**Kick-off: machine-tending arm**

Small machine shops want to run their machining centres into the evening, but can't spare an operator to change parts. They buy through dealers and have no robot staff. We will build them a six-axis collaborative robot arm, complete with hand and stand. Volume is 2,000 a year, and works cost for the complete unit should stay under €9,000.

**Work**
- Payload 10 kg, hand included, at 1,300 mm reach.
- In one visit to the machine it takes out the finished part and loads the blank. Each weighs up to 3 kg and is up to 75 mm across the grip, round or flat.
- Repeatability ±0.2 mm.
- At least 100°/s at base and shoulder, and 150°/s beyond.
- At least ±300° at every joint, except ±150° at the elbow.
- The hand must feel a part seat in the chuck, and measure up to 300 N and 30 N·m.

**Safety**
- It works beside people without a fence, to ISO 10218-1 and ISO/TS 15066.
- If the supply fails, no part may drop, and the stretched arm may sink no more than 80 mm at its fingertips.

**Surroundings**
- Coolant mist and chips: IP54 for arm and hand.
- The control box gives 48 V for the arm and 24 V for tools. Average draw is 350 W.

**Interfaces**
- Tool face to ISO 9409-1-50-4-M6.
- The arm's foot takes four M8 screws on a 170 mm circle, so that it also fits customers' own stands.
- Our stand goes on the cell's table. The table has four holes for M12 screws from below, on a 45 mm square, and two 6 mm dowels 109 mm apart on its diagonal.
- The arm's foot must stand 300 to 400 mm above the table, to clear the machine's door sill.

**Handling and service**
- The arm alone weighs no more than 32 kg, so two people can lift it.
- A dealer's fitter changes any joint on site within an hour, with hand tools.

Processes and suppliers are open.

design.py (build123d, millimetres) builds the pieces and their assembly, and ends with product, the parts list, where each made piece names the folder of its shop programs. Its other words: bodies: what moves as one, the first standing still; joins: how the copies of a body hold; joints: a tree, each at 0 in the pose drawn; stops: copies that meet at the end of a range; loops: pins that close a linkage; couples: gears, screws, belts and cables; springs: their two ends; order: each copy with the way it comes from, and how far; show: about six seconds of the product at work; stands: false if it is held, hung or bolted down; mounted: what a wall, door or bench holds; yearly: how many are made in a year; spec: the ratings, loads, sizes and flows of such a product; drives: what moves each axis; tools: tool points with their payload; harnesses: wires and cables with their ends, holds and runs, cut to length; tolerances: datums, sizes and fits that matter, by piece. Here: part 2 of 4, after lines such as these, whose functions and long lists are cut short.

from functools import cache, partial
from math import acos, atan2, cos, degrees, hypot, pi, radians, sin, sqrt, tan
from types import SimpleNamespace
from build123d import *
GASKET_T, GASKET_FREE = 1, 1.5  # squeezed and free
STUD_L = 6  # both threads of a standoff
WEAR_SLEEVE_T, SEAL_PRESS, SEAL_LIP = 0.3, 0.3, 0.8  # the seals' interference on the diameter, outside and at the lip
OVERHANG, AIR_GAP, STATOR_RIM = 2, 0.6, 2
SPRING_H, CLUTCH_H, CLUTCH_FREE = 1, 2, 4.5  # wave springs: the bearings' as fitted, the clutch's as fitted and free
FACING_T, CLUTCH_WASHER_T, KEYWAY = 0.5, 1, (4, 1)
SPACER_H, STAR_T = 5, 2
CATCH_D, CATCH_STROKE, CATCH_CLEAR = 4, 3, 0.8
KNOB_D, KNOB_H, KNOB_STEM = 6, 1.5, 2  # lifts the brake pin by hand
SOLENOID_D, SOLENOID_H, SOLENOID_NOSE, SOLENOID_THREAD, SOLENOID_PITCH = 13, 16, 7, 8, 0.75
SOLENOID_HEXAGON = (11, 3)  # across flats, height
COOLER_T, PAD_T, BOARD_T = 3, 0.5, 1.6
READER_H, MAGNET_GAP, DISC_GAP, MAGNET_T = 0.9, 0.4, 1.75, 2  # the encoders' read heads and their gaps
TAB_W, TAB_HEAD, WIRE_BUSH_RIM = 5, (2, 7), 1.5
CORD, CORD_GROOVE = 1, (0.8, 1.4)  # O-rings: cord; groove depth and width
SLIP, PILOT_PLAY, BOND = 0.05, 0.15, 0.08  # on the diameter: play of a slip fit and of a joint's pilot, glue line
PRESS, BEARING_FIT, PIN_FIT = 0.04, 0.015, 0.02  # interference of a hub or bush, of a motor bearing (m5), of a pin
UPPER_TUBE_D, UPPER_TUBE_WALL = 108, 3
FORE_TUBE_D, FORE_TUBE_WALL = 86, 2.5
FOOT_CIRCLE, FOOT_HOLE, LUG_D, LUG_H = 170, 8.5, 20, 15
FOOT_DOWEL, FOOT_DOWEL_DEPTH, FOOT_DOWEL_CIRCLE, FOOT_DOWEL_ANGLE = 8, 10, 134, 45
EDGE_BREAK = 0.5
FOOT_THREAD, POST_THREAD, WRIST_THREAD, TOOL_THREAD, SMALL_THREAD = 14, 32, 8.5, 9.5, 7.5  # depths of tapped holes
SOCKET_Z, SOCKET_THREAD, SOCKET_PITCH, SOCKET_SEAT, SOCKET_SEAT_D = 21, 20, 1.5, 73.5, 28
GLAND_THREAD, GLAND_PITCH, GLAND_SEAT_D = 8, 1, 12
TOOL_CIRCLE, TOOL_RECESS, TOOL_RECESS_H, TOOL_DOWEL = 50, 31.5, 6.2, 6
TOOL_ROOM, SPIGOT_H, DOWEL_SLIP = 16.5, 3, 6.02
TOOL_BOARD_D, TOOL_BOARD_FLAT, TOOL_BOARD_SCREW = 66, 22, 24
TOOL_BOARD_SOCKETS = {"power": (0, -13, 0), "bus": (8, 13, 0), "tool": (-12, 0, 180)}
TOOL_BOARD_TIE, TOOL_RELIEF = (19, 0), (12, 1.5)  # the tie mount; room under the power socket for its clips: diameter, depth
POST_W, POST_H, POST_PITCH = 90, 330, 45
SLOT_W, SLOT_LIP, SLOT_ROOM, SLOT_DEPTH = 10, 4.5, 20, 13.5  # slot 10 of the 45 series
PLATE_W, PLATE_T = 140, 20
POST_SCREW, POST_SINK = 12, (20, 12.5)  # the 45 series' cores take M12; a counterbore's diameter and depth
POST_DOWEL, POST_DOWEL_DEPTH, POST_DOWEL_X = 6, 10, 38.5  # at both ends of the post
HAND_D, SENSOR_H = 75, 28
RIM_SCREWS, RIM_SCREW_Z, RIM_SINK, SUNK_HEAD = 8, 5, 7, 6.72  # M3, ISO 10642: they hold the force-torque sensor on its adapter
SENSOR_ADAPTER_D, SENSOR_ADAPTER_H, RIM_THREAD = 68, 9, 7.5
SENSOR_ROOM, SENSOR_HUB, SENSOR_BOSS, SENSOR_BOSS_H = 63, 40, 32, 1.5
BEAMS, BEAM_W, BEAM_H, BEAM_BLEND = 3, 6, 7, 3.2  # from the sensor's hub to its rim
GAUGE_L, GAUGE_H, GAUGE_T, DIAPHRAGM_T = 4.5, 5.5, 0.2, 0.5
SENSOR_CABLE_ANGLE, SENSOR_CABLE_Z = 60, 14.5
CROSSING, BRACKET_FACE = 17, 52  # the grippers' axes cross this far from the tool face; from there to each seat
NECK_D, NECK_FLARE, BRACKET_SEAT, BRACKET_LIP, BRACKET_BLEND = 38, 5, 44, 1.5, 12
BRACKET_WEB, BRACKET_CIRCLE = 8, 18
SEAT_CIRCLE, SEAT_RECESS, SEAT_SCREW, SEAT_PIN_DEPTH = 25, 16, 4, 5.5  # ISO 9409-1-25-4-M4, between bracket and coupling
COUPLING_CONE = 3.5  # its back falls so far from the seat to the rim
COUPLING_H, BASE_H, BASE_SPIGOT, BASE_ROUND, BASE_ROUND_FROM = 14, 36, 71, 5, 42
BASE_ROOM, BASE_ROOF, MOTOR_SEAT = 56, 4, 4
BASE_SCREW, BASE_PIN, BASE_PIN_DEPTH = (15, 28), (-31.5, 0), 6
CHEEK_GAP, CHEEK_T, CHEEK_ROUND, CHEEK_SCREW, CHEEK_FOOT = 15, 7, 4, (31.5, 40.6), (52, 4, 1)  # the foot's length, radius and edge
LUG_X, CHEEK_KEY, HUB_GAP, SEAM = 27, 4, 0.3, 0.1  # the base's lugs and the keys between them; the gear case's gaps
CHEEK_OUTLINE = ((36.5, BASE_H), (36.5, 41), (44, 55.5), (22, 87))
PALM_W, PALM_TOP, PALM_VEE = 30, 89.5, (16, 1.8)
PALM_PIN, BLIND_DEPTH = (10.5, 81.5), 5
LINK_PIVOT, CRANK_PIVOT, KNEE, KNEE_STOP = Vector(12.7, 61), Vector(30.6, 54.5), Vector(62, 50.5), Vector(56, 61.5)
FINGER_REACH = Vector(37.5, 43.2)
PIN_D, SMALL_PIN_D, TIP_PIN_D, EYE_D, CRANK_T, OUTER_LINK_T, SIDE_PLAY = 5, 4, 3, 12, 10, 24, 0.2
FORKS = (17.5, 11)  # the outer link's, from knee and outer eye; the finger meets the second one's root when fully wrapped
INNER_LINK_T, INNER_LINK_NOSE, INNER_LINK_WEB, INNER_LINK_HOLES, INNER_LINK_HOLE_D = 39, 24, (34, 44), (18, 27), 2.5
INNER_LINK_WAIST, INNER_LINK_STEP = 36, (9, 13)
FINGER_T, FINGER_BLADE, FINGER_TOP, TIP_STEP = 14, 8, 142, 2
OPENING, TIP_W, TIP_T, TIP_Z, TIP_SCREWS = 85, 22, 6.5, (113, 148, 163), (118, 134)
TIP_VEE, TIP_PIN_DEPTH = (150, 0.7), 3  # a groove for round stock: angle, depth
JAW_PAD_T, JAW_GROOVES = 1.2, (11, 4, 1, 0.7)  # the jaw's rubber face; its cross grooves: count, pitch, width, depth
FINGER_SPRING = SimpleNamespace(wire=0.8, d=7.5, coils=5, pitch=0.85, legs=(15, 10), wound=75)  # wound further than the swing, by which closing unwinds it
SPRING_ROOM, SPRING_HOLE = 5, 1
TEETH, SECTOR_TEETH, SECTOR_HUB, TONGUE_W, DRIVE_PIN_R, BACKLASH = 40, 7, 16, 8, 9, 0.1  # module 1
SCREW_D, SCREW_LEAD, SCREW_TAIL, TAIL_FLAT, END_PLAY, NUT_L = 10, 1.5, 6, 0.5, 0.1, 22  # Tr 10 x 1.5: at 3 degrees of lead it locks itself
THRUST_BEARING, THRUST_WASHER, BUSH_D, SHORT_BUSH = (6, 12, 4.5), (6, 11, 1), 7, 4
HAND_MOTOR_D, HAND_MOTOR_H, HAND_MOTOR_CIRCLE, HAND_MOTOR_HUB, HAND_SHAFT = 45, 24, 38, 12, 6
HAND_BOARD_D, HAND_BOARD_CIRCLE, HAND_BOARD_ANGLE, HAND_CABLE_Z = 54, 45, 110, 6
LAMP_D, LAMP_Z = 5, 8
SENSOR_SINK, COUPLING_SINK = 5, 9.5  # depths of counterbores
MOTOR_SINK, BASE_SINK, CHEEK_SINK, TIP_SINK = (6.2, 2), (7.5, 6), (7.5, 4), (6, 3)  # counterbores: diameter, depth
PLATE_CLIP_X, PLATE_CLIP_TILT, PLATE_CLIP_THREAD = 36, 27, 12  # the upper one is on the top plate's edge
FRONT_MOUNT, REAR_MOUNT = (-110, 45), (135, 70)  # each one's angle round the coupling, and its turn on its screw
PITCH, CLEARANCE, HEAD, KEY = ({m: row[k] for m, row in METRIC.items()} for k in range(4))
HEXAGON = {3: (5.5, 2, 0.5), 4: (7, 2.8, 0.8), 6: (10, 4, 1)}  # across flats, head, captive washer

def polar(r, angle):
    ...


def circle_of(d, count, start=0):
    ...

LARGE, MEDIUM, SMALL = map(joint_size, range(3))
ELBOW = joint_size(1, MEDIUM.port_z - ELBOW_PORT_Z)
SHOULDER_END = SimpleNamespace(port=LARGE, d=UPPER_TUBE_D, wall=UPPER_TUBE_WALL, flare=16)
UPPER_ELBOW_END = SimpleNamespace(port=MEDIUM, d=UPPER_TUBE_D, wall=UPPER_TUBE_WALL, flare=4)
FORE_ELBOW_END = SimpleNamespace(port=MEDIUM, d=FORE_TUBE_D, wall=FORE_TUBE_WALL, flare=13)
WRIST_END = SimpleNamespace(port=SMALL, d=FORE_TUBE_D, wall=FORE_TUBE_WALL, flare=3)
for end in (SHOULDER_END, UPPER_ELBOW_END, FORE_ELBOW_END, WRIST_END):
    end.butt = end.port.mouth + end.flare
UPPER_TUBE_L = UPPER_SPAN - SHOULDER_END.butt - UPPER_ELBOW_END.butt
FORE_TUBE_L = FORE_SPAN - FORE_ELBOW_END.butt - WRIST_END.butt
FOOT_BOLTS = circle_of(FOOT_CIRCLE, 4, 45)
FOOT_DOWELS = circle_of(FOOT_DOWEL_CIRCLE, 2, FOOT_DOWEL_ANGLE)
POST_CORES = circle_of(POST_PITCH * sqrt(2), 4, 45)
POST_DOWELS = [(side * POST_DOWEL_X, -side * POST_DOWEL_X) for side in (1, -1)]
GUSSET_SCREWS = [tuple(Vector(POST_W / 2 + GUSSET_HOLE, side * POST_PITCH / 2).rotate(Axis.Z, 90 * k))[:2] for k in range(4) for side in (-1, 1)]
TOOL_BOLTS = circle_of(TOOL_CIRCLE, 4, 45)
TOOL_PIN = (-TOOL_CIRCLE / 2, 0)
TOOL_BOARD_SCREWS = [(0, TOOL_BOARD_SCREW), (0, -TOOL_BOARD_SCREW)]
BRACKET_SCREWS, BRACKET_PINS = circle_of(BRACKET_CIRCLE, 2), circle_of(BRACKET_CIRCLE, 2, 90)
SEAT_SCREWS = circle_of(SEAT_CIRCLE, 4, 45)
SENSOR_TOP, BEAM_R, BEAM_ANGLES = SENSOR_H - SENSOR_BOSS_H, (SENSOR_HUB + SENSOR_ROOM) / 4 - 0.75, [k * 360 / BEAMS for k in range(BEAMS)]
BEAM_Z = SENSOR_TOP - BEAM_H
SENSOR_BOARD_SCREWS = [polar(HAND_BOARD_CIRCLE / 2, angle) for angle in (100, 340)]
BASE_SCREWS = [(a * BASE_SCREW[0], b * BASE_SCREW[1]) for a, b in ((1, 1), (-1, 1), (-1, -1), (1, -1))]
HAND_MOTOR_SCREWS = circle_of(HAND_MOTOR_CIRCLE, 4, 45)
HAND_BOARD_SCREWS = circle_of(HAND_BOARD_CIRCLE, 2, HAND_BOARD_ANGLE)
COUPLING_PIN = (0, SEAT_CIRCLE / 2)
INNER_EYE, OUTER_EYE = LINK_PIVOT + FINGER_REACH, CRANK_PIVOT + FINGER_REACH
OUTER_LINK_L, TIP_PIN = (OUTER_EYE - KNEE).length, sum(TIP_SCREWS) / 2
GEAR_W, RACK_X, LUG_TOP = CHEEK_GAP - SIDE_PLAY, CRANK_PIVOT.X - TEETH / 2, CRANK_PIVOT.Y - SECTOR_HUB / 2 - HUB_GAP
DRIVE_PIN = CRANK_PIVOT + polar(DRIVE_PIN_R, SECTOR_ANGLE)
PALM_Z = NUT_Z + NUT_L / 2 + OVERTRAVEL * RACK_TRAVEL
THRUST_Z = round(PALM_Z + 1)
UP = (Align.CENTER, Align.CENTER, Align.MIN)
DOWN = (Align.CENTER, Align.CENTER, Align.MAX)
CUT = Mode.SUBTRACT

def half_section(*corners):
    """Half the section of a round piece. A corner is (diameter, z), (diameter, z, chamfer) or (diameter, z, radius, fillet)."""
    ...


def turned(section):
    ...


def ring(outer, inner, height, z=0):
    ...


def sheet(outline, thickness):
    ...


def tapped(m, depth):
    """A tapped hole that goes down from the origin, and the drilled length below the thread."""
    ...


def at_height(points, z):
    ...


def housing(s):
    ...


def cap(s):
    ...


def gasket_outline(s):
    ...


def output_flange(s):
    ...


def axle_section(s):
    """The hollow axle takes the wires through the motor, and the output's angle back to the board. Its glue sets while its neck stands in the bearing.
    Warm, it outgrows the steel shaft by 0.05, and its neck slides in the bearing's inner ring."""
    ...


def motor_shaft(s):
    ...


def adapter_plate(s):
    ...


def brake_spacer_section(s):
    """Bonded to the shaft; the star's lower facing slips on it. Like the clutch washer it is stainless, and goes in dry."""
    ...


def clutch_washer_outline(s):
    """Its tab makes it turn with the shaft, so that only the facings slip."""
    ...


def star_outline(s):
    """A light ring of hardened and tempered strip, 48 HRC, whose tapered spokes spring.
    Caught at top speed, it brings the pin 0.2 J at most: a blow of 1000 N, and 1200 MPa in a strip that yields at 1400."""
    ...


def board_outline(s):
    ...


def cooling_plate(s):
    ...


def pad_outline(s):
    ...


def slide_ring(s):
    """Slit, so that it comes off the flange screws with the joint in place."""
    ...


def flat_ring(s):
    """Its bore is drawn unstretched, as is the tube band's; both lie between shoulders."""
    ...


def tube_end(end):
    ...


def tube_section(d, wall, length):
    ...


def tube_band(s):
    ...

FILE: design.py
# ---------------------------------------------------------------- the stand


def post_outline():
    """Heavy 90 x 90 profile with two slots a side."""
    face, lip, floor = POST_W / 2, POST_W / 2 - SLOT_LIP, POST_W / 2 - SLOT_DEPTH
    slot = [(face + 1, SLOT_W / 2), (lip, SLOT_W / 2), (lip, SLOT_ROOM / 2), (lip - 4, SLOT_ROOM / 2), (floor, SLOT_W / 2)]
    with BuildSketch() as outline:
        RectangleRounded(POST_W, POST_W, 3)
        with PolarLocations(0, 4), Locations((0, POST_PITCH / 2), (0, -POST_PITCH / 2)):
            Polygon(*slot, *[(x, -y) for x, y in reversed(slot)], align=None, mode=CUT)
        RectangleRounded(42, 42, 10, rotation=45, mode=CUT)
        with PolarLocations(35.5, 4):
            RectangleRounded(13, 19, 2, mode=CUT)
        with Locations(*POST_CORES):
            Circle((POST_SCREW - PITCH[POST_SCREW]) / 2, mode=CUT)
    return outline.sketch


def make_post():
    drilled = POST_DOWEL_DEPTH + 0.3 * POST_DOWEL
    dowel_hole = turned(half_section((0, -drilled), (POST_DOWEL, -POST_DOWEL_DEPTH), (POST_DOWEL, POST_DOWEL_DEPTH), (0, drilled)))
    with BuildPart() as post:
        extrude(post_outline(), POST_H)
        with Locations(*at_height(POST_CORES, POST_H)):
            Hole(POST_SCREW / 2, POST_THREAD)
        with Locations(*POST_CORES):  # for the screws through the table
            Cylinder(POST_SCREW / 2, POST_THREAD, align=UP, mode=CUT)
        with Locations(*POST_DOWELS, *at_height(POST_DOWELS, POST_H)):
            add(dowel_hole, mode=CUT)
    return post.part


def plate_outline():
    with BuildSketch() as outline:
        RectangleRounded(PLATE_W, PLATE_W, LUG_D / 2)
    return outline.sketch


PLATE_CLIP_SEAT = Pos(PLATE_CLIP_X, PLATE_W / 2, PLATE_T / 2) * Rot(0, 0, 90) * Rot(0, 90, 0)


def make_top_plate():
    with BuildPart() as plate:
        extrude(plate_outline(), PLATE_T)
        chamfer(plate.faces().filter_by(Axis.Z).edges(), EDGE_BREAK)
        with Locations(*at_height(POST_CORES, PLATE_T)):
            CounterBoreHole(CLEARANCE[POST_SCREW] / 2, POST_SINK[0] / 2, POST_SINK[1])
        with Locations(*POST_DOWELS):
            Hole(DOWEL_SLIP / 2)
        with Locations(*FOOT_BOLTS):
            Hole(4)
        with Locations(*at_height(FOOT_DOWELS, PLATE_T)):
            Hole(FOOT_DOWEL / 2, FOOT_DOWEL_DEPTH)
        with Locations(*GUSSET_SCREWS):
            Hole(3)
        with Locations(PLATE_CLIP_SEAT):
            add(tapped(6, PLATE_CLIP_THREAD), mode=CUT)
    return plate.part


# ---------------------------------------------------------------- the arm's pieces, size by size


def make_large_housing():
    return housing(LARGE)


def make_medium_housing():
    return housing(MEDIUM)


def make_small_housing():
    return housing(SMALL)


def make_large_cap():
    return cap(LARGE)


def make_medium_cap():
    return cap(MEDIUM)


def make_small_cap():
    return cap(SMALL)


def make_large_gasket():
    return sheet(gasket_outline(LARGE), GASKET_FREE)


def make_medium_gasket():
    return sheet(gasket_outline(MEDIUM), GASKET_FREE)


def make_small_gasket():
    return sheet(gasket_outline(SMALL), GASKET_FREE)


def make_large_output_flange():
    return output_flange(LARGE)


def make_medium_output_flange():
    return output_flange(MEDIUM)


def make_small_output_flange():
    return output_flange(SMALL)


def make_large_axle():
    return turned(axle_section(LARGE))


def make_medium_axle():
    return turned(axle_section(MEDIUM))


def make_small_axle():
    return turned(axle_section(SMALL))


def make_large_motor_shaft():
    return motor_shaft(LARGE)


def make_medium_motor_shaft():
    return motor_shaft(MEDIUM)


def make_small_motor_shaft():
    return motor_shaft(SMALL)


def make_large_adapter_plate():
    return adapter_plate(LARGE)


def make_medium_adapter_plate():
    return adapter_plate(MEDIUM)


def make_small_adapter_plate():
    return adapter_plate(SMALL)


def make_large_brake_spacer():
    return turned(brake_spacer_section(LARGE))


def make_medium_brake_spacer():
    return turned(brake_spacer_section(MEDIUM))


def make_small_brake_spacer():
    return turned(brake_spacer_section(SMALL))


def make_large_brake_star():
    return sheet(star_outline(LARGE), STAR_T)


def make_medium_brake_star():
    return sheet(star_outline(MEDIUM), STAR_T)


def make_small_brake_star():
    return sheet(star_outline(SMALL), STAR_T)


def make_large_clutch_washer():
    return sheet(clutch_washer_outline(LARGE), CLUTCH_WASHER_T)


def make_medium_clutch_washer():
    return sheet(clutch_washer_outline(MEDIUM), CLUTCH_WASHER_T)


def make_small_clutch_washer():
    return sheet(clutch_washer_outline(SMALL), CLUTCH_WASHER_T)


def make_large_cooling_plate():
    return cooling_plate(LARGE)


def make_medium_cooling_plate():
    return cooling_plate(MEDIUM)


def make_small_cooling_plate():
    return cooling_plate(SMALL)


def make_large_thermal_pad():
    return sheet(pad_outline(LARGE), PAD_T)


def make_medium_thermal_pad():
    return sheet(pad_outline(MEDIUM), PAD_T)


def make_small_thermal_pad():
    return sheet(pad_outline(SMALL), PAD_T)


def make_large_board():
    return sheet(board_outline(LARGE), BOARD_T)


def make_medium_board():
    return sheet(board_outline(MEDIUM), BOARD_T)


def make_small_board():
    return sheet(board_outline(SMALL), BOARD_T)


def make_large_slide_ring():
    return slide_ring(LARGE)


def make_medium_slide_ring():
    return slide_ring(MEDIUM)


def make_small_slide_ring():
    return slide_ring(SMALL)


def make_large_flat_ring():
    return flat_ring(LARGE)


def make_medium_flat_ring():
    return flat_ring(MEDIUM)


def make_small_flat_ring():
    return flat_ring(SMALL)


def make_large_tube_band():
    return tube_band(LARGE)


def make_medium_tube_band():
    return tube_band(MEDIUM)


def make_small_tube_band():
    return tube_band(SMALL)


def make_elbow_housing():
    return housing(ELBOW)


def make_shoulder_tube_end():
    return tube_end(SHOULDER_END)


def make_upper_elbow_tube_end():
    return tube_end(UPPER_ELBOW_END)


def make_fore_elbow_tube_end():
    return tube_end(FORE_ELBOW_END)


def make_wrist_tube_end():
    return tube_end(WRIST_END)


def make_upper_tube():
    return turned(tube_section(UPPER_TUBE_D, UPPER_TUBE_WALL, UPPER_TUBE_L))


def make_forearm_tube():
    return turned(tube_section(FORE_TUBE_D, FORE_TUBE_WALL, FORE_TUBE_L))


# ---------------------------------------------------------------- the hand

# The seats of the two grippers, seen from the tool face
GRIPPER_SEATS = [Pos(0, 0, CROSSING) * Rot(side * 45, 0, 0) * Pos(0, 0, BRACKET_FACE) * Rot(0, 0, -90) for side in (1, -1)]
UPRIGHT = Rot(90, 0, 0)  # stands a flat finger piece up in its gripper
HAND_CABLE = Pos(0, HAND_D / 2 - 1, HAND_CABLE_Z) * Rot(-90, 0, 0)
SENSOR_CABLE = Rot(0, 0, SENSOR_CABLE_ANGLE) * Pos(HAND_D / 2 - 1, 0, SENSOR_CABLE_Z) * Rot(0, 90, 0)
RIM_SEATS = [Rot(0, 0, (k + 0.5) * 360 / RIM_SCREWS) * Pos(HAND_D / 2, 0, RIM_SCREW_Z) * Rot(0, 90, 0) for k in range(RIM_SCREWS)]
HAND_MOUNTS = [Rot(0, 0, angle) * Pos(HAND_D / 2, 0, COUPLING_H / 2) * Rot(0, 90, 0) * Rot(0, 0, turn) for angle, turn in (FRONT_MOUNT, REAR_MOUNT)]  # on the coupling
LAMP = Rot(0, 0, -90) * Pos(HAND_D / 2, 0, LAMP_Z) * Rot(0, 90, 0)


def sensor_adapter_section():
    spigot, rim = TOOL_RECESS - SLIP, SENSOR_ADAPTER_D - SLIP
    return half_section((0, -SPIGOT_H), (spigot, -SPIGOT_H, 0.5), (spigot, 0), (rim, 0, 0.3), (rim, SENSOR_ADAPTER_H, 0.7), (0, SENSOR_ADAPTER_H))


def make_sensor_adapter():
    """It is screwed to the tool face, ISO 9409-1-50-4-M6, and carries the sensor's board."""
    with BuildPart() as adapter:
        revolve(sensor_adapter_section(), Axis.Z)
        with Locations(*at_height(TOOL_BOLTS, SENSOR_ADAPTER_H)):
            CounterBoreHole(CLEARANCE[6] / 2, HEAD[6] / 2 + 0.75, SENSOR_SINK)
        with Locations(*SENSOR_BOARD_SCREWS):
            Hole(1.5)
        with Locations(TOOL_PIN):
            Cylinder(DOWEL_SLIP / 2, TOOL_DOWEL + 1, align=UP, mode=CUT)
        with Locations(*RIM_SEATS), Locations((0, 0, (SENSOR_ADAPTER_D - HAND_D) / 2)):
            add(tapped(3, RIM_THREAD), mode=CUT)
    return adapter.part


def sensor_section():
    return half_section((0, BEAM_Z), (SENSOR_ROOM, BEAM_Z), (SENSOR_ROOM, SENSOR_ADAPTER_H), (SENSOR_ADAPTER_D, SENSOR_ADAPTER_H), (SENSOR_ADAPTER_D, 0, 0.5), (HAND_D, 0, 0.5),
                        (HAND_D, SENSOR_TOP, 1), (SENSOR_BOSS, SENSOR_TOP), (SENSOR_BOSS, SENSOR_H, 0.3), (0, SENSOR_H))


def sensor_windows():
    with BuildSketch(Plane.XY.offset(SENSOR_TOP)) as windows:
        Circle(SENSOR_ROOM / 2)
        Circle(SENSOR_HUB / 2, mode=CUT)
        with PolarLocations(BEAM_R, BEAMS):
            Rectangle(BEAM_R, BEAM_W, mode=CUT)
        fillet(windows.vertices(), BEAM_BLEND)
    return windows.sketch


def make_sensor_body():
    """The force-torque sensor, for 300 N and 30 N m: a cup whose roof is a hub on three beams. The whole hand hangs on the hub;
    at the rated moment a beam bears 80 MPa, a sixth of its yield."""
    with BuildPart() as body:
        revolve(sensor_section(), Axis.Z)
        extrude(sensor_windows(), BEAM_H, dir=(0, 0, -1), mode=CUT)
        with Locations(*BRACKET_SCREWS):
            Hole(3)
        with Locations(*at_height(BRACKET_PINS, SENSOR_H)):
            Hole(TOOL_DOWEL / 2, TOOL_DOWEL)
        with Locations(*RIM_SEATS):
            Hole(CLEARANCE[3] / 2, (HAND_D - SENSOR_ROOM) / 2)
            Cone(1, RIM_SINK - 1, RIM_SINK - 2, mode=CUT)
        with Locations(SENSOR_CABLE):
            Cylinder(GLAND_SEAT_D / 2, 3, align=UP, mode=CUT)
            Cylinder(GLAND_THREAD / 2, 8, align=DOWN, mode=CUT)
    return body.part


def diaphragm_outline():
    """It is bonded to the sensor's hub and rim, and keeps coolant off the gauges."""
    with BuildSketch() as outline:
        Circle(HAND_D / 2 - 1.5)
        Circle(SENSOR_BOSS / 2 + 0.5, mode=CUT)
    return outline.sketch


def make_sensor_diaphragm():
    return sheet(diaphragm_outline(), DIAPHRAGM_T)


def bracket_casting(stock=0):
    """Two round necks, square to each other and blended in the crotch. Each flares to its seat."""
    seat, lip, root = BRACKET_FACE + stock, BRACKET_FACE - BRACKET_LIP, -NECK_D / 2
    neck = turned(half_section((0, root), (NECK_D, root), (NECK_D, lip - (BRACKET_SEAT - NECK_D) / 2, NECK_FLARE, fillet), (BRACKET_SEAT, lip), (BRACKET_SEAT, seat), (0, seat)))
    with BuildPart() as fork:
        with Locations(*[place * Pos(0, 0, -BRACKET_FACE) * Rot(0, 0, turn) for place, turn in zip(GRIPPER_SEATS, (0, 180))]):
            add(neck)
        split(bisect_by=Plane.XY.offset((CROSSING + SENSOR_H) / 2))
        fillet(fork.edges().filter_by(Plane.XZ).filter_by(GeomType.ELLIPSE), BRACKET_BLEND)
        split(bisect_by=Plane.XY.offset(SENSOR_H - stock))
    return fork.part


def make_dual_bracket():
    with BuildPart() as bracket:
        add(bracket_casting())
        with Locations(*at_height(BRACKET_SCREWS, SENSOR_H + BRACKET_WEB)):
            Hole(CLEARANCE[6] / 2)
            Cylinder(HEAD[6] / 2 + 0.5, NECK_D, align=UP, mode=CUT)
        with Locations(*at_height(BRACKET_PINS, SENSOR_H)):
            Cylinder(DOWEL_SLIP / 2, TOOL_DOWEL + 1, align=UP, mode=CUT)
        with Locations(*GRIPPER_SEATS):  # ISO 9409-1-25-4-M4
            Cylinder(SEAT_RECESS / 2, SPIGOT_H + 1, align=DOWN, mode=CUT)
            Cone(SEAT_RECESS / 2, SEAT_RECESS / 2 + EDGE_BREAK, EDGE_BREAK, align=DOWN, mode=CUT)
            with Locations(*SEAT_SCREWS):
                add(tapped(SEAT_SCREW, TOOL_THREAD), mode=CUT)
            with Locations(COUPLING_PIN):
                Hole((SMALL_PIN_D - PIN_FIT) / 2, SEAT_PIN_DEPTH)
    return bracket.part


def coupling_section():
    spigot, floor = SEAT_RECESS - SLIP, COUPLING_H - SPIGOT_H
    return half_section((0, -SPIGOT_H), (spigot, -SPIGOT_H, 0.5), (spigot, 0), (BRACKET_SEAT, 0), (HAND_D, COUPLING_CONE), (HAND_D, COUPLING_H, 0.3),
                        (BASE_SPIGOT, COUPLING_H, 0.3), (BASE_SPIGOT, floor), (0, floor))


def make_coupling():
    with BuildPart() as coupling:
        revolve(coupling_section(), Axis.Z)
        with Locations(*at_height(SEAT_SCREWS, COUPLING_H)):
            CounterBoreHole(CLEARANCE[SEAT_SCREW] / 2, HEAD[SEAT_SCREW] / 2 + 0.5, COUPLING_SINK)
        with Locations(*BASE_SCREWS):
            Hole(2)
        with Locations(*at_height(HAND_BOARD_SCREWS, COUPLING_H - SPIGOT_H), *HAND_MOUNTS):
            add(tapped(3, SMALL_THREAD), mode=CUT)
        with Locations(COUPLING_PIN):
            Cylinder((SMALL_PIN_D + SLIP) / 2, SEAT_PIN_DEPTH, align=UP, mode=CUT)
        with Locations((*BASE_PIN, COUPLING_H - SPIGOT_H)):
            Hole((SMALL_PIN_D + PIN_FIT) / 2, BLIND_DEPTH)
    return coupling.part


PIN_SEAT, THRUST_SEAT, WASHER_SEAT = PIN_D - PIN_FIT, THRUST_BEARING[1] + 2 * SLIP, THRUST_WASHER[1] + 0.2


def gripper_base_section():
    ceiling, seat = BASE_H - BASE_ROOF, HAND_MOTOR_D + SLIP
    return half_section((0, ceiling), (seat, ceiling), (seat, ceiling - MOTOR_SEAT, 0.5), (BASE_ROOM, ceiling - MOTOR_SEAT), (BASE_ROOM, -SPIGOT_H, 0.5),
                        (BASE_SPIGOT - SLIP, -SPIGOT_H, 0.5), (BASE_SPIGOT - SLIP, SEAM), (HAND_D, SEAM, 0.3), (HAND_D, LUG_TOP), (0, LUG_TOP))


def shoulder_path():
    """The rounded edge of the gripper's cup; it runs out toward the lugs."""
    with BuildLine(Plane.XY.offset(BASE_H)) as path:
        arc = CenterArc((0, 0), HAND_D / 2, BASE_ROUND_FROM, 180 - 2 * BASE_ROUND_FROM)
        for end, side in ((0, -1), (1, 1)):
            Line(arc @ end, arc @ end + (arc % end) * side * HAND_D / 4)
    return path.wire()


def make_gripper_base():
    """A cup over motor and board, with two lugs for the cheeks."""
    path = shoulder_path()
    start = path.vertices().sort_by(Axis.X)[-1]
    with BuildPart() as shoulder:
        with BuildSketch(Plane(Pos(start) * Rot(0, 0, BASE_ROUND_FROM) * UPRIGHT)):
            Rectangle(2 * BASE_ROUND, 2 * BASE_ROUND)
            with Locations((-BASE_ROUND, -BASE_ROUND)):
                Circle(BASE_ROUND, mode=CUT)
        sweep(path=path)
        mirror(about=Plane.XZ)
    with BuildPart() as base:
        revolve(gripper_base_section(), Axis.Z)
        with BuildSketch(Plane.XY.offset(BASE_H)):
            Rectangle(2 * HAND_D, 2 * HAND_D)
            Rectangle(2 * HAND_D, CHEEK_GAP, mode=CUT)
            Rectangle(2 * LUG_X, CHEEK_GAP)
        extrude(amount=BASE_H, mode=CUT)
        add(shoulder.part, mode=CUT)
        with Locations((0, 0, BASE_H)):
            CounterBoreHole(CLEARANCE[HAND_SHAFT] / 2, WASHER_SEAT / 2, THRUST_WASHER[2])
        with Locations(*at_height(HAND_MOTOR_SCREWS, BASE_H)):
            CounterBoreHole(CLEARANCE[3] / 2, MOTOR_SINK[0] / 2, MOTOR_SINK[1])
        with Locations(*at_height(BASE_SCREWS, BASE_H)):
            CounterBoreHole(CLEARANCE[4] / 2, BASE_SINK[0] / 2, BASE_SINK[1])
        with Locations((*BASE_PIN, -SPIGOT_H)):
            Cylinder((SMALL_PIN_D - PIN_FIT) / 2, BASE_PIN_DEPTH + 0.5, align=UP, mode=CUT)
        with Locations(UPRIGHT), Locations(*both_sides(CHEEK_SCREW)):
            Cylinder(2, CHEEK_GAP, mode=CUT)
        with Locations(HAND_CABLE):
            Cylinder(GLAND_SEAT_D / 2, 3, align=UP, mode=CUT)
            Cylinder(GLAND_THREAD / 2, 14, align=DOWN, mode=CUT)
        with Locations(LAMP):
            Cylinder(LAMP_D / 2, 14, align=DOWN, mode=CUT)
    return base.part


def both_sides(*points):
    return [(side * x, y) for x, y, *_ in points for side in (1, -1)]


def toward(a, b):
    """A frame at a, with its x toward b."""
    return Pos(a) * Rot(0, 0, degrees(atan2(b.Y - a.Y, b.X - a.X)))


def cheek_outline():
    with BuildSketch() as outline:
        Polygon(*CHEEK_OUTLINE, *[(-x, y) for x, y in reversed(CHEEK_OUTLINE)], align=None)
        fillet(outline.vertices().filter_by_position(Axis.Y, BASE_H + 1, PALM_TOP), 8)
    return outline.sketch


def cheek_walls():
    """They shut the gear case from the palm down to each sector's hub; below the hubs the base's lugs do."""
    palm, wide = PALM_W / 2 + SEAM, CRANK_PIVOT + polar(SECTOR_HUB + 4, 62)
    with BuildSketch() as walls:
        Polygon((palm, PALM_TOP), (palm, PALM_Z + 3), *[CRANK_PIVOT + polar(SECTOR_HUB / 2, angle) for angle in (110, 92)], wide, (wide.X, PALM_TOP), align=None)
        with Locations(CRANK_PIVOT):
            Circle(SECTOR_HUB / 2 + HUB_GAP, mode=CUT)
        with Locations((LUG_X - SLIP / 2, BASE_H)):  # a key that centres the cheek between the lugs
            Rectangle(CHEEK_KEY, CHEEK_KEY, align=(Align.MAX, Align.MIN))
        mirror(about=Plane.YZ)
        add(cheek_outline(), mode=Mode.INTERSECT)
    return walls.sketch


CHEEK_WALL_H = (CHEEK_GAP - SEAM) / 2
# Each cheek carries one crank's pivot, pressed in, and takes the other's in a slip fit
CHEEK_BLIND_HOLES = {PIN_SEAT: both_sides(CRANK_PIVOT)[:1], PIN_D + PIN_FIT: both_sides(CRANK_PIVOT)[1:], SMALL_PIN_D + PIN_FIT: both_sides(PALM_PIN)}


def make_cheek():
    """Half of the gear case."""
    length, blend, toe = CHEEK_FOOT
    with BuildPart() as cheek:
        extrude(cheek_outline(), CHEEK_T)
        fillet(cheek.faces().sort_by(Axis.Z)[-1].edges().sort_by(Axis.Y)[1:], CHEEK_ROUND)
        with BuildSketch(Plane.YZ), Locations((BASE_H + toe + blend, CHEEK_T + blend)):
            Rectangle(toe + blend, blend, align=Align.MAX)
            Circle(blend, mode=CUT)
        extrude(amount=length / 2, both=True)
        extrude(cheek_walls(), CHEEK_WALL_H, dir=(0, 0, -1))
        with Locations(*both_sides(LINK_PIVOT)):
            Hole(PIN_SEAT / 2)
        for d, centres in CHEEK_BLIND_HOLES.items():
            with Locations(*centres):
                Cylinder(d / 2, BLIND_DEPTH, align=UP, mode=CUT)
        with Locations(*at_height(both_sides(CHEEK_SCREW), CHEEK_T)):
            CounterBoreHole(CLEARANCE[4] / 2, CHEEK_SINK[0] / 2, CHEEK_SINK[1])
    return cheek.part


def palm_outline():
    wide, deep = PALM_VEE
    half = [(PALM_W / 2, PALM_Z), (PALM_W / 2, PALM_TOP), (wide / 2, PALM_TOP)]
    with BuildSketch(Plane.XZ) as outline:
        Polygon(*half, (0, PALM_TOP - deep), *[(-x, z) for x, z in reversed(half)], align=None)
        fillet(outline.vertices().filter_by_position(Axis.X, -1, 1), 8)
    return outline.sketch


def make_palm():
    """It shuts the gear case and takes the grip's thrust. Its underside is the nut's open stop, on which the gripper finds its zero."""
    with BuildPart() as palm:
        extrude(palm_outline(), TIP_W / 2, both=True)
        with Locations(*[(0, side * (CHEEK_GAP + CHEEK_T) / 2, CHEEK_OUTLINE[-1][1] + SEAM) for side in (1, -1)]):
            Box(PALM_W, CHEEK_T, PALM_W, align=DOWN, mode=CUT)
        with Locations(UPRIGHT), Locations(*both_sides(PALM_PIN)):
            Hole((SMALL_PIN_D - PIN_FIT) / 2)
        with Locations((0, 0, THRUST_Z + THRUST_BEARING[2])):  # seats of the thrust bearing and the screw's bush
            Cylinder(THRUST_SEAT / 2, 2 * THRUST_BEARING[2], align=DOWN, mode=CUT)
            Cylinder(BUSH_D / 2, SHORT_BUSH, align=UP, mode=CUT)
    return palm.part


def bar(a, b, width=EYE_D):
    with BuildSketch() as outline:
        SlotCenterPoint((a + b) / 2, b, width)
    return outline.sketch


def crank_outline():
    with BuildSketch() as outline:
        add([bar(DRIVE_PIN, CRANK_PIVOT, TONGUE_W), bar(CRANK_PIVOT, KNEE, EYE_D - 1), bar(KNEE, KNEE_STOP, EYE_D - 1)])
        with Locations(CRANK_PIVOT):
            Circle(SECTOR_HUB / 2)
        offset(amount=3.5)
        offset(amount=-3.5)
    return outline.sketch


CRANK_EYES = {BUSH_D: [CRANK_PIVOT, KNEE], PIN_SEAT: [KNEE_STOP], SMALL_PIN_D + PIN_FIT: [DRIVE_PIN]}  # the drive pin is pressed into the sector's fork and slips through the tongue


def make_crank():
    with BuildPart() as crank:
        extrude(crank_outline(), CRANK_T / 2, both=True)
        for d, centres in CRANK_EYES.items():
            with Locations(*centres):
                Hole(d / 2)
    return crank.part

def sector_outline():
    tip, half = TEETH / 2 + 1, SECTOR_TEETH * 180 / TEETH
    with BuildSketch() as outline:
        Polygon((0, 0), polar(2 * tip, -half), polar(2 * tip, half), align=None)
        Circle(tip, mode=Mode.INTERSECT)
        Circle(SECTOR_HUB / 2)
        fillet(outline.vertices().filter_by_position(Axis.X, 0, SECTOR_HUB / 2), 2.2)
    return outline.sketch


def tooth_gap():
    """The gap between two involute teeth of module 1, about +x."""
    pitch_r = TEETH / 2
    roll = lambda r: (a := acos(min(1, pitch_r * cos(radians(20)) / r))) and tan(a) - a
    flank = [polar(r, degrees((pi / 2 + BACKLASH) / TEETH + roll(r) - roll(pitch_r))) for r in (pitch_r - 1.25, pitch_r, pitch_r + 1.2)]
    with BuildSketch() as gap:
        with BuildLine():
            ThreePointArc(*flank)
            ThreePointArc(*[(x, -y) for x, y in flank])
            for x, y in flank[::2]:
                Line((x, y), (x, -y))
        make_face()
    return gap.sketch


SECTOR_FORK = DRIVE_PIN_R + TONGUE_W / 2 + 0.5
SECTOR_EYES = {BUSH_D: (0, 0), SMALL_PIN_D - PIN_FIT: (DRIVE_PIN_R, 0)}


def make_sector():
    """A fork over the crank's tongue. At full grip its teeth take 520 N: 90 MPa at the root, 380 on the flank."""
    gap = tooth_gap()
    with BuildPart() as sector:
        with BuildSketch():
            add(sector_outline())
            with PolarLocations(0, TEETH, 180 / TEETH):
                add(gap, mode=CUT)
        extrude(amount=GEAR_W / 2, both=True)
        with Locations((SECTOR_FORK, 0)):
            Box(TEETH, TEETH, CRANK_T + SLIP, align=(Align.MAX, Align.CENTER, Align.CENTER), mode=CUT)
        for d, centre in SECTOR_EYES.items():
            with Locations(centre):
                Hole(d / 2)
    return sector.part


def make_rack_nut():
    """It slides between the cheeks and drives both sectors."""
    half = [(h, pi / 4 + h * tan(radians(20))) for h in (-1.25, 1.2)]
    with BuildPart() as nut:
        with BuildSketch(Plane.XZ):
            Rectangle(2 * RACK_X + 2, NUT_L)
            with PolarLocations(RACK_X, 2), GridLocations(0, pi, 1, SECTOR_TEETH + 1):
                Polygon(*[(x, -z) for x, z in half], *reversed(half), align=None, mode=CUT)
        extrude(amount=GEAR_W / 2, both=True)
        Hole(SCREW_D / 2)
    return nut.part


SCREW_LOW, SCREW_JOURNAL = BASE_H - BASE_ROOF - SCREW_TAIL, HAND_SHAFT - PIN_FIT


def lead_screw_section():
    shoulder, top = BASE_H + END_PLAY, THRUST_Z + THRUST_BEARING[2] + SHORT_BUSH - 0.5
    return half_section((0, SCREW_LOW), (SCREW_JOURNAL, SCREW_LOW, 0.5), (SCREW_JOURNAL, shoulder), (SCREW_D, shoulder, 0.7), (SCREW_D, THRUST_Z, 0.7),
                        (SCREW_JOURNAL, THRUST_Z), (SCREW_JOURNAL, THRUST_Z + 2), (PIN_D, THRUST_Z + 3), (PIN_D, top, 0.3), (0, top))


def make_lead_screw():
    with BuildPart() as screw:
        revolve(lead_screw_section(), Axis.Z)
        with Locations((0, HAND_SHAFT - TAIL_FLAT - PIN_FIT, SCREW_LOW)):
            Box(HAND_SHAFT, HAND_SHAFT, SCREW_TAIL + 1, align=UP, mode=CUT)
    return screw.part


OUTER_LINK = toward(KNEE, OUTER_EYE)
FINGER_BAR = toward(OUTER_EYE, INNER_EYE)
STOP_NOTCH = (OUTER_LINK.inverse() * Pos(KNEE_STOP)).position
SPRING_TURNS = FINGER_SPRING.coils + (INNER_EYE - OUTER_EYE).get_angle(OUTER_EYE - KNEE) / 360
SPRING_RISE = SPRING_TURNS * FINGER_SPRING.pitch
SPRING_OFFSET = (FINGER_SPRING.d + FINGER_SPRING.wire - SPRING_HOLE) / 2
# The holes for the spring's legs, in outer link and finger: mouth, depth
LINK_LEG = Pos(OUTER_LINK_L - FORKS[1], -SPRING_OFFSET, -SPRING_RISE / 2) * Rot(0, 90, 0), FINGER_SPRING.legs[0] + 1 - FORKS[1]
FINGER_LEG = FINGER_BAR * Pos(SPRING_ROOM, -SPRING_OFFSET, SPRING_RISE / 2) * Rot(0, -90, 0), FINGER_SPRING.legs[1] + 1 - SPRING_ROOM


def make_finger_spring():
    """It holds the knee on its stop, and so the jaws parallel, until a part presses low on the finger and it wraps round."""
    wire, r, (first, last) = FINGER_SPRING.wire, FINGER_SPRING.d / 2, FINGER_SPRING.legs
    with BuildPart() as spring:
        with BuildSketch(Plane.XZ), Locations((r, -SPRING_RISE / 2)):
            Circle(wire / 2)
        sweep(path=Edge.make_helix(FINGER_SPRING.pitch, SPRING_RISE, r, (0, 0, -SPRING_RISE / 2)), is_frenet=True)
        for face, length in zip(spring.faces().filter_by(GeomType.PLANE).sort_by(Axis.Z), (first, last)):
            extrude(face, length)
    return spring.part


def make_outer_link():
    ends = Vector(0, 0), Vector(OUTER_LINK_L, 0)
    with BuildPart() as link:
        extrude(bar(*ends), OUTER_LINK_T / 2, both=True)
        for centre, depth, width in zip(ends, FORKS, (CRANK_T, FINGER_T)):
            with Locations(centre):
                Box(2 * depth, EYE_D, width + SIDE_PLAY, mode=CUT)
                Hole(PIN_SEAT / 2)
        with Locations(STOP_NOTCH):  # the seat of the knee's stop pin
            Hole(PIN_D / 2)
        with Locations(LINK_LEG[0]):
            Hole(SPRING_HOLE / 2, LINK_LEG[1])
    return link.part


def inner_link_plan():
    """The inner link from its edge: a wide fork round the cheeks and a narrow one round the finger."""
    reach, wide, narrow = FINGER_REACH.length, (CHEEK_GAP + SIDE_PLAY) / 2 + CHEEK_T, (FINGER_T + SIDE_PLAY) / 2
    near, far = INNER_LINK_WEB
    half = [(near, wide), (-EYE_D, wide), (-EYE_D, INNER_LINK_T / 2), (INNER_LINK_STEP[0], INNER_LINK_T / 2), (INNER_LINK_STEP[1], INNER_LINK_WAIST / 2),
            (near + 2, INNER_LINK_WAIST / 2), (far, INNER_LINK_NOSE / 2), (reach + EYE_D, INNER_LINK_NOSE / 2), (reach + EYE_D, narrow), (far, narrow)]
    with BuildSketch(Plane.XZ) as plan:
        Polygon(*half, *[(x, -z) for x, z in reversed(half)], align=None)
        fillet(plan.vertices().filter_by_position(Axis.X, 0, reach), 3.5)
    return plan.sketch


def make_inner_link():
    ends = Vector(0, 0), Vector(FINGER_REACH.length, 0)
    with BuildPart() as link:
        extrude(bar(*ends), INNER_LINK_T / 2, both=True)
        extrude(inner_link_plan(), EYE_D, both=True, mode=Mode.INTERSECT)
        for centre, d in zip(ends, (BUSH_D, PIN_SEAT)):
            with Locations(centre):
                Hole(d / 2)
        with Locations(*[(x, 0) for x in INNER_LINK_HOLES]):
            Hole(INNER_LINK_HOLE_D / 2)
    return link.part


def finger_outline():
    face = OPENING / 2 + TIP_T
    back = face + FINGER_BLADE
    with BuildSketch() as outline:
        add(bar(INNER_EYE, OUTER_EYE))
        Polygon((face, INNER_EYE.Y), (back, INNER_EYE.Y), (back, FINGER_TOP - 4), (back - 2, FINGER_TOP), (face, FINGER_TOP), align=None)
        for x, radius in ((face, 2.2), (back, 7)):
            fillet(outline.vertices().sort_by_distance((x, INNER_EYE.Y + EYE_D / 2, 0))[0], radius)
    return outline.sketch


def make_finger():
    """At full grip on the jaw's end, the blade bears 96 MPa at the lower screw."""
    on_back = lambda y: Pos(OPENING / 2 + TIP_T + FINGER_BLADE, y) * Rot(0, 90, 0)
    with BuildPart() as finger:
        extrude(finger_outline(), FINGER_T / 2, both=True)
        with Locations(INNER_EYE, OUTER_EYE):
            Hole(BUSH_D / 2)
        with Locations(FINGER_BAR * Pos(SPRING_ROOM, 0)):
            Box(EYE_D, 2 * EYE_D, FINGER_T - 2 * SHORT_BUSH, align=(Align.MAX, Align.CENTER, Align.CENTER), mode=CUT)
        with Locations(FINGER_LEG[0]):
            Hole(SPRING_HOLE / 2, FINGER_LEG[1])
        with Locations(*map(on_back, TIP_SCREWS)):
            CounterBoreHole(CLEARANCE[3] / 2, TIP_SINK[0] / 2, TIP_SINK[1], FINGER_BLADE)
        with Locations(on_back(TIP_PIN)):
            Hole((TIP_PIN_D - PIN_FIT) / 2, FINGER_BLADE)
    return finger.part


def fingertip_outline():
    with BuildSketch() as outline:
        with Locations((0, (TIP_Z[0] + TIP_Z[2]) / 2)):
            RectangleRounded(TIP_W, TIP_Z[2] - TIP_Z[0], 2)
    return outline.sketch


def make_fingertip():
    """A steel jaw behind a rubber face, thinner at its end to reach into a chuck. At full grip on its end, it bears 90 MPa at the step."""
    with BuildPart() as tip:
        extrude(Pos(0, 0, JAW_PAD_T) * fingertip_outline(), TIP_T - JAW_PAD_T)
        with Locations((0, TIP_Z[1], TIP_T)):
            Box(TIP_W, TIP_W, TIP_STEP, align=(Align.CENTER, Align.MIN, Align.MAX), mode=CUT)
        with Locations(*[(0, y) for y in TIP_SCREWS]):
            Hole(1.5)
        with Locations((0, TIP_PIN, TIP_T)):
            Hole((TIP_PIN_D + PIN_FIT) / 2, TIP_PIN_DEPTH)
    return tip.part


def make_jaw_pad():
    """The jaw's rubber face. Its cross grooves let coolant out from under a wet part; the long one centres round stock."""
    angle, deep = TIP_VEE
    count, pitch, wide, low = JAW_GROOVES
    with BuildPart() as pad:
        extrude(fingertip_outline(), JAW_PAD_T)
        with BuildSketch(Plane.XZ):
            Polygon((0, deep), *both_sides((-deep * tan(radians(angle / 2)), 0)), align=None)
        extrude(amount=TIP_Z[2], both=True, mode=CUT)
        with Locations((0, (TIP_Z[0] + TIP_Z[2]) / 2)), GridLocations(0, pitch, 1, count):
            Box(2 * TIP_W, wide, 2 * low, mode=CUT)
    return pad.part


def disc_board_outline(d, screws, flat=None):
    with BuildSketch() as outline:
        Circle(d / 2)
        with Locations(*screws):
            Circle(1.6, mode=CUT)
        if flat:
            split(bisect_by=Plane.YZ.offset(-flat))
    return outline.sketch


def tool_board_outline():
    return disc_board_outline(TOOL_BOARD_D, TOOL_BOARD_SCREWS, TOOL_BOARD_FLAT)


def tool_pad_outline():
    with BuildSketch() as pad:
        add(tool_board_outline())
        with Locations(TOOL_BOARD_SOCKETS["power"][:2]):
            Circle(TOOL_RELIEF[0] / 2, mode=CUT)
    return pad.sketch


def gripper_board_outline():
    return disc_board_outline(HAND_BOARD_D, HAND_BOARD_SCREWS)


def sensor_board_outline():
    return disc_board_outline(HAND_BOARD_D, SENSOR_BOARD_SCREWS)


def make_sensor_board():
    return sheet(sensor_board_outline(), BOARD_T)


def make_sensor_pad():
    return sheet(sensor_board_outline(), PAD_T)


def make_tool_board():
    return sheet(tool_board_outline(), BOARD_T)


def make_tool_pad():
    return sheet(tool_pad_outline(), PAD_T)


def make_gripper_board():
    return sheet(gripper_board_outline(), BOARD_T)


def make_gripper_pad():
    return sheet(gripper_board_outline(), PAD_T)


# ---------------------------------------------------------------- bought units inside a joint

FLEX_WALL = 0.6


def raceway(s):
    """The V grooves of the crossed roller bearing."""
    z, half = (s.race_z + s.gear_top - s.brim) / 2, s.roller / sqrt(2) + 0.05
    return half_section((s.race - 2 * half, z), (s.race, z - half), (s.race + 2 * half, z), (s.race, z + half))


def make_ring_gear(s):
    with BuildPart() as gear:
        revolve(half_section((s.pitch_d + 0.4, s.web), (s.ring_d - SLIP, s.web, 0.5), (s.ring_d - SLIP, s.web + s.ring_w), (s.pitch_d + 0.4, s.web + s.ring_w)), Axis.Z)
        add(ring(s.d, s.ring_d - 2 * CORD_GROOVE[0], CORD_GROOVE[1], s.web + 1.5), mode=CUT)
        with Locations(*s.ring_bolts):
            Hole(CLEARANCE[s.gear_screw] / 2)
    return gear.part


def make_main_inner_ring(s):
    with BuildPart() as race:
        add(ring(s.race - 0.6, s.pitch_d + 3, s.gear_top - s.brim - s.race_z, s.race_z - 1))
        revolve(raceway(s), Axis.Z, mode=CUT)
        with Locations(*at_height(s.ring_bolts, s.race_z - 1)):
            Cylinder(s.gear_screw / 2, s.ring_screw_length + 3 - s.race_z, align=UP, mode=CUT)
    return race.part


def make_main_outer_ring(s):
    with BuildPart() as race:
        add(ring(s.gear_d - SLIP, s.race + 0.6, s.gear_top - s.brim - s.race_z, s.race_z))
        revolve(raceway(s), Axis.Z, mode=CUT)
        with Locations(*s.gear_bolts):
            Hole(CLEARANCE[s.gear_screw] / 2)
    return race.part


def make_crossed_rollers(s):
    z = (s.race_z + s.gear_top - s.brim) / 2
    with BuildPart() as rollers:
        add(ring(s.race + 0.8, s.race - 0.8, 0.8, z - 0.4))
        with Locations(*[Rot(0, 0, 10 * k + 5) * Pos(s.race / 2, 0, z) * Rot(0, 45 * (-1) ** k, 0) for k in range(36)]):
            Cylinder(s.roller / 2, s.roller - 0.3)
    return rollers.part


def make_flexspline(s):
    bore, top = s.pitch_d - 2 * FLEX_WALL, s.gear_top - 1.5
    with BuildPart() as hat:
        revolve(half_section((bore, s.web + 0.8), (s.pitch_d, s.web + 0.8), (s.pitch_d, top - FLEX_WALL), (s.race + 2, top - FLEX_WALL), (s.race + 2, s.gear_top - s.brim),
                             (s.gear_d - SLIP, s.gear_top - s.brim), (s.gear_d - SLIP, s.gear_top, 0.3), (s.race + 2, s.gear_top), (s.race + 2, top), (bore, top)), Axis.Z)
        with Locations(*s.gear_bolts):
            Hole(CLEARANCE[s.gear_screw] / 2)
    return hat.part


def make_wave_generator(s):
    """Cam and flexible ball bearing; the cam is drawn round."""
    low, outer, bore, ball = s.web + 1, s.pitch_d - 2 * FLEX_WALL - 0.2, s.journal - 2, s.gear / 5
    high, track = low + s.ring_w - 1, outer - 1.5 * ball
    with BuildPart() as cam:
        revolve(half_section((bore, low), (outer, low), (outer, high), (bore + 8, high), (bore + 8, low + s.cam_l), (bore, low + s.cam_l, 0.5)), Axis.Z)
        add(ring(track + 0.7 * ball, track - 0.7 * ball, s.ring_w, low), mode=CUT)
        with Locations(*at_height(circle_of(track, 23, 8), (low + high) / 2)):
            Sphere(ball / 2)
    return cam.part


def make_stator(s):
    with BuildPart() as stator:
        add(ring(s.motor_d, s.stator_bore, s.stack, s.stack_z))
        with Locations((0, 0, s.stack_z)), PolarLocations(s.stator_bore / 2, 18):
            Box(2.4, 1.2, s.stack, align=UP, mode=CUT)
    return stator.part


def make_end_winding(s):
    outer, inner = s.motor_d - 2 * STATOR_RIM, s.stator_bore + 2.6
    with BuildPart() as coils:
        revolve(half_section((inner, 0), (outer, 0), (outer, s.winding, 1.4), (inner, s.winding, 1.4)), Axis.Z)
        with Locations((0, 0, 1.2)), PolarLocations((outer + inner) / 4, 18):
            Box(outer - inner, 1, s.winding, align=UP, mode=CUT)
    return coils.part


def make_rotor(s):
    outer = s.stator_bore - 2 * AIR_GAP
    with BuildPart() as rotor:
        add(ring(outer, s.rotor_bore, s.stack + 2 * OVERHANG, s.rotor_z))
        with Locations((0, 0, s.rotor_z)), PolarLocations(outer / 2, 20):
            Box(5, 0.5, s.stack + 2 * OVERHANG, align=UP, mode=CUT)
    return rotor.part


def make_bearing_inner(bore, outer, width):
    land, ball = bore + 0.32 * (outer - bore), (outer - bore) / 6
    return turned(half_section((bore, 0, 0.3), (land, 0), (land, (width - ball) / 2), (land - ball, width / 2), (land, (width + ball) / 2), (land, width), (bore, width, 0.3)))


def make_bearing_outer(bore, outer, width):
    """The outer ring with balls and shields."""
    land, rim, ball = bore + 0.32 * (outer - bore) + 0.1, outer - 0.3 * (outer - bore), (outer - bore) / 6
    return turned(half_section((land, 0.3), (rim, 0.3), (rim, 0), (outer, 0, 0.3), (outer, width, 0.3), (rim, width), (rim, width - 0.3), (land, width - 0.3),
                               (land, (width + ball) / 2), (land - ball, width / 2), (land, (width - ball) / 2)))


def make_wave_spring(outer, inner, gap=SPRING_H):
    """A little higher than its gap, so that it presses."""  # drawn without its waves
    return ring(outer, inner, gap + 0.2, -0.1)


def make_axle_spring(s):
    """Under the encoder ring, on the bearing's sliding inner ring: it takes the play out of the bearing, and keeps that ring turning with the axle."""
    return make_wave_spring(s.axle_bearing[0] + 3, s.axle_bearing[0] + 0.2, s.axle_top - MAGNET_T - s.shaft_top)


def make_circlip(s):
    with BuildPart() as clip:
        with BuildSketch():
            Circle(s.journal / 2 + 3)
            with Locations((s.journal / 2 + 2, 3.5), (s.journal / 2 + 2, -3.5)):
                Circle(2.5)
                Circle(1, mode=CUT)
            Circle(s.groove / 2, mode=CUT)
            Rectangle(s.journal, 2.2, align=(Align.MIN, Align.CENTER), mode=CUT)
        extrude(amount=s.clip_t)
    return clip.part


def make_lip_seal(shaft, bore, width):
    """Drawn as moulded, larger than its bore and tighter than its shaft. The lip points up, toward the grease."""
    outer, lip, wall = bore + SEAL_PRESS, shaft - SEAL_LIP, min(3, (bore - shaft) / 4)
    return turned(half_section((shaft + 0.7 * wall, 0), (outer, 0, 0.3), (outer, width, 0.3), (bore - wall, width), (bore - wall, 1.2), (shaft + 1.5 * wall, 1.2), (lip + 1.8, width), (lip, width - 0.8)))


def make_wear_sleeve(s):
    return ring(s.collar, s.collar - 2 * WEAR_SLEEVE_T - 2 * PRESS, s.seal_w + 0.7, s.mouth)


def make_o_ring(groove_d):
    with BuildPart() as seal:
        Torus((groove_d + CORD) / 2, CORD / 2)
    return seal.part


def make_encoder_disc(s):
    """Disc and ring are each bonded against a gauge that lies on the four board seats and sets the gap to their read head."""
    bore, face = s.journal - 1, s.board_z - READER_H - DISC_GAP
    return turned(half_section((bore, s.disc_z), (bore + 5, s.disc_z), (bore + 5, s.shaft_top - 1), (s.disc_d, s.shaft_top - 1), (s.disc_d, face),
                               (s.magnet_d + 1, face), (s.magnet_d + 1, s.shaft_top), (bore, s.shaft_top)))


def make_encoder_ring(s):
    return ring(s.magnet_d, s.axle_bearing[0] + PIN_FIT, MAGNET_T, s.axle_top - MAGNET_T)


def make_wire_bush(s):
    """Snaps into the board, and keeps the wires off the turning axle's end."""
    bore, rim, top = s.axle_bore - 1, s.wire_hole + 2 * WIRE_BUSH_RIM, BOARD_T + 1.5
    with BuildPart() as bush:
        revolve(half_section((bore, -0.8), (s.wire_hole - 0.2, -0.8), (s.wire_hole + 0.6, 0), (s.wire_hole - 0.1, 0), (s.wire_hole - 0.1, BOARD_T),
                             (rim, BOARD_T), (rim, top), (bore, top, 2, fillet)), Axis.Z)
        with Locations((0, 0, BOARD_T)), PolarLocations(s.wire_hole / 2, 6, 30):
            Box(3, 0.6, 2 * BOARD_T, align=DOWN, mode=CUT)
    return bush.part


ARMATURE_D, ARMATURE_BORE, ARMATURE_Z, ARMATURE_TOP = 7, 3.6, 2 + CATCH_STROKE, SOLENOID_H - 1.5


def make_solenoid():
    """Its nose guides the pin to just over the star: the hardest blow bends the pin with 300 MPa."""
    guide, room, stem, (flats, hexagon) = CATCH_D + SLIP, ARMATURE_D + 0.2, KNOB_STEM + 0.2, SOLENOID_HEXAGON
    with BuildPart() as solenoid:
        revolve(half_section((guide, -SOLENOID_NOSE), (SOLENOID_THREAD, -SOLENOID_NOSE, 0.5), (SOLENOID_THREAD, 0), (SOLENOID_D, 0), (SOLENOID_D, SOLENOID_H),
                             (stem, SOLENOID_H), (stem, ARMATURE_TOP), (room, ARMATURE_TOP), (room, ARMATURE_Z - CATCH_STROKE), (guide, ARMATURE_Z - CATCH_STROKE)), Axis.Z)
        with BuildSketch(Plane.XY.offset(SOLENOID_H)):
            Circle(SOLENOID_D)
            RegularPolygon(flats / 2, 6, major_radius=False, mode=CUT)
        extrude(amount=-hexagon, mode=CUT)
    return solenoid.part


def make_catch_pin():
    knob = SOLENOID_H + CATCH_STROKE + 1
    return turned(half_section((0, -SOLENOID_NOSE), (CATCH_D, -SOLENOID_NOSE, 0.4), (CATCH_D, ARMATURE_Z), (ARMATURE_D, ARMATURE_Z), (ARMATURE_D, ARMATURE_TOP),
                               (ARMATURE_BORE, ARMATURE_TOP), (ARMATURE_BORE, ARMATURE_Z + 2), (KNOB_STEM, ARMATURE_Z + 2),
                               (KNOB_STEM, knob), (KNOB_D, knob), (KNOB_D, knob + KNOB_H, 0.4), (0, knob + KNOB_H)))


# 0.4 N with the pin dropped and 0.8 N lifted; the solenoid starts with 2.3 N cold and 1.4 N hot
CATCH_SPRING = {"wire": 0.25, "outer": ARMATURE_BORE - 0.4, "active_coils": 12, "free_length": 13.5, "fitted_length": ARMATURE_TOP - ARMATURE_Z - 2}


def make_catch_spring():  # a coil, drawn as a sleeve
    return ring(CATCH_SPRING["outer"], CATCH_SPRING["outer"] - 2 * CATCH_SPRING["wire"], CATCH_SPRING["fitted_length"])


# ---------------------------------------------------------------- other bought parts


def make_cap_screw(m, length):
    with BuildPart() as screw:
        revolve(half_section((0, -length), (m, -length, 0.12 * m), (m, 0), (HEAD[m], 0), (HEAD[m], m, 0.1 * m), (0, m)), Axis.Z)
        with BuildSketch(Plane.XY.offset(m)):
            RegularPolygon(KEY[m] / 2, 6, major_radius=False)
        extrude(amount=-0.55 * m, mode=CUT)
    return screw.part


def make_button_screw(m, length):
    head, high = {3: 5.7, 6: 10.5}[m], 0.55 * m
    with BuildPart() as screw:
        revolve(half_section((0, -length), (m, -length, 0.12 * m), (m, 0), (head, 0), (head, high, 0.45 * m, fillet), (0, high)), Axis.Z)
        with BuildSketch(Plane.XY.offset(high)):
            RegularPolygon(m / 3, 6, major_radius=False)
        extrude(amount=-0.33 * m, mode=CUT)
    return screw.part


BOARD_SCREW_L, BOARD_SCREW_COLLAR = 14, (6.9, 0.7)


def make_board_screw():
    with BuildPart() as screw:
        add(make_button_screw(3, BOARD_SCREW_L))
        add(ring(BOARD_SCREW_COLLAR[0], 3, BOARD_SCREW_COLLAR[1]))
    return screw.part


def make_sunk_screw(m, length):
    with BuildPart() as screw:
        revolve(half_section((0, -length), (m, -length, 0.1 * m), (m, (m - SUNK_HEAD) / 2), (SUNK_HEAD, 0), (0, 0)), Axis.Z)
        with BuildSketch():
            RegularPolygon(m / 3, 6, major_radius=False)
        extrude(amount=-0.4 * m, mode=CUT)
    return screw.part


def make_flange_screw(s):
    flats, head, washer = HEXAGON[s.bolt]
    with BuildPart() as screw:
        revolve(half_section((0, washer - s.bolt_length), (s.bolt, washer - s.bolt_length, 0.1 * s.bolt), (s.bolt, 0), (s.keyhole - 0.4, 0), (s.keyhole - 0.4, washer), (0, washer)), Axis.Z)
        with BuildSketch(Plane.XY.offset(washer)):
            RegularPolygon(flats / 2, 6, major_radius=False)
        extrude(amount=head)
    return screw.part


def make_alignment_screw(s):
    dog, top = s.dog[0] - SLIP, s.bolt_length - s.dog[1]
    with BuildPart() as screw:
        revolve(half_section((0, -s.dog[1]), (dog, -s.dog[1], 0.2), (dog, 0), (s.bolt, 0, 0.1 * s.bolt), (s.bolt, top), (0, top)), Axis.Z)
        with BuildSketch(Plane.XY.offset(top)):
            RegularPolygon(s.bolt / 4, 6, major_radius=False)
        extrude(amount=-0.6 * s.bolt, mode=CUT)
    return screw.part


def make_pin(d, length):
    return turned(half_section((0, 0), (d, 0, 0.1 * d), (d, length, 0.1 * d), (0, length)))


def make_standoff(length):
    undercut = 1.5 * PITCH[3]
    with BuildPart() as standoff:
        Cylinder(0.59 * HEXAGON[3][0], length, align=UP)
        chamfer(standoff.edges().filter_by(GeomType.CIRCLE), 0.08 * HEXAGON[3][0])
        with BuildSketch():
            RegularPolygon(HEXAGON[3][0] / 2, 6, major_radius=False, rotation=30)
        extrude(amount=length, mode=Mode.INTERSECT)
        with Locations((0, 0, length)):
            Cylinder(1.5, STUD_L, align=DOWN, mode=CUT)
        revolve(half_section((0, -STUD_L), (3, -STUD_L, 0.3), (3, -undercut), (2.35, -undercut), (2.35, 0), (0, 0)), Axis.Z)
    return standoff.part


def fitting(thread, reach, flats, nut, body):
    """A socket or gland: a threaded stub, a hexagon, and a round body."""
    with BuildPart() as piece:
        with BuildSketch():
            RegularPolygon(flats / 2, 6, major_radius=False)
        extrude(amount=nut)
        Cylinder(thread / 2, reach, align=DOWN)
        revolve(body, Axis.Z)
    return piece.part


def make_base_socket():
    return fitting(SOCKET_THREAD, 12, 24, 6, half_section((0, 6), (20, 6), (20, 16), (26, 16, 1), (26, 28, 1), (23, 28), (23, 50, 1), (19, 50), (19, 38), (0, 38)))


def make_tool_socket():
    return fitting(GLAND_THREAD, 7, 10, 2, half_section((0, 2), (9.5, 2), (9.5, 6, 0.4), (7.5, 6), (7.5, 3), (5.4, 3), (5.4, 5.5), (0, 5.5)))
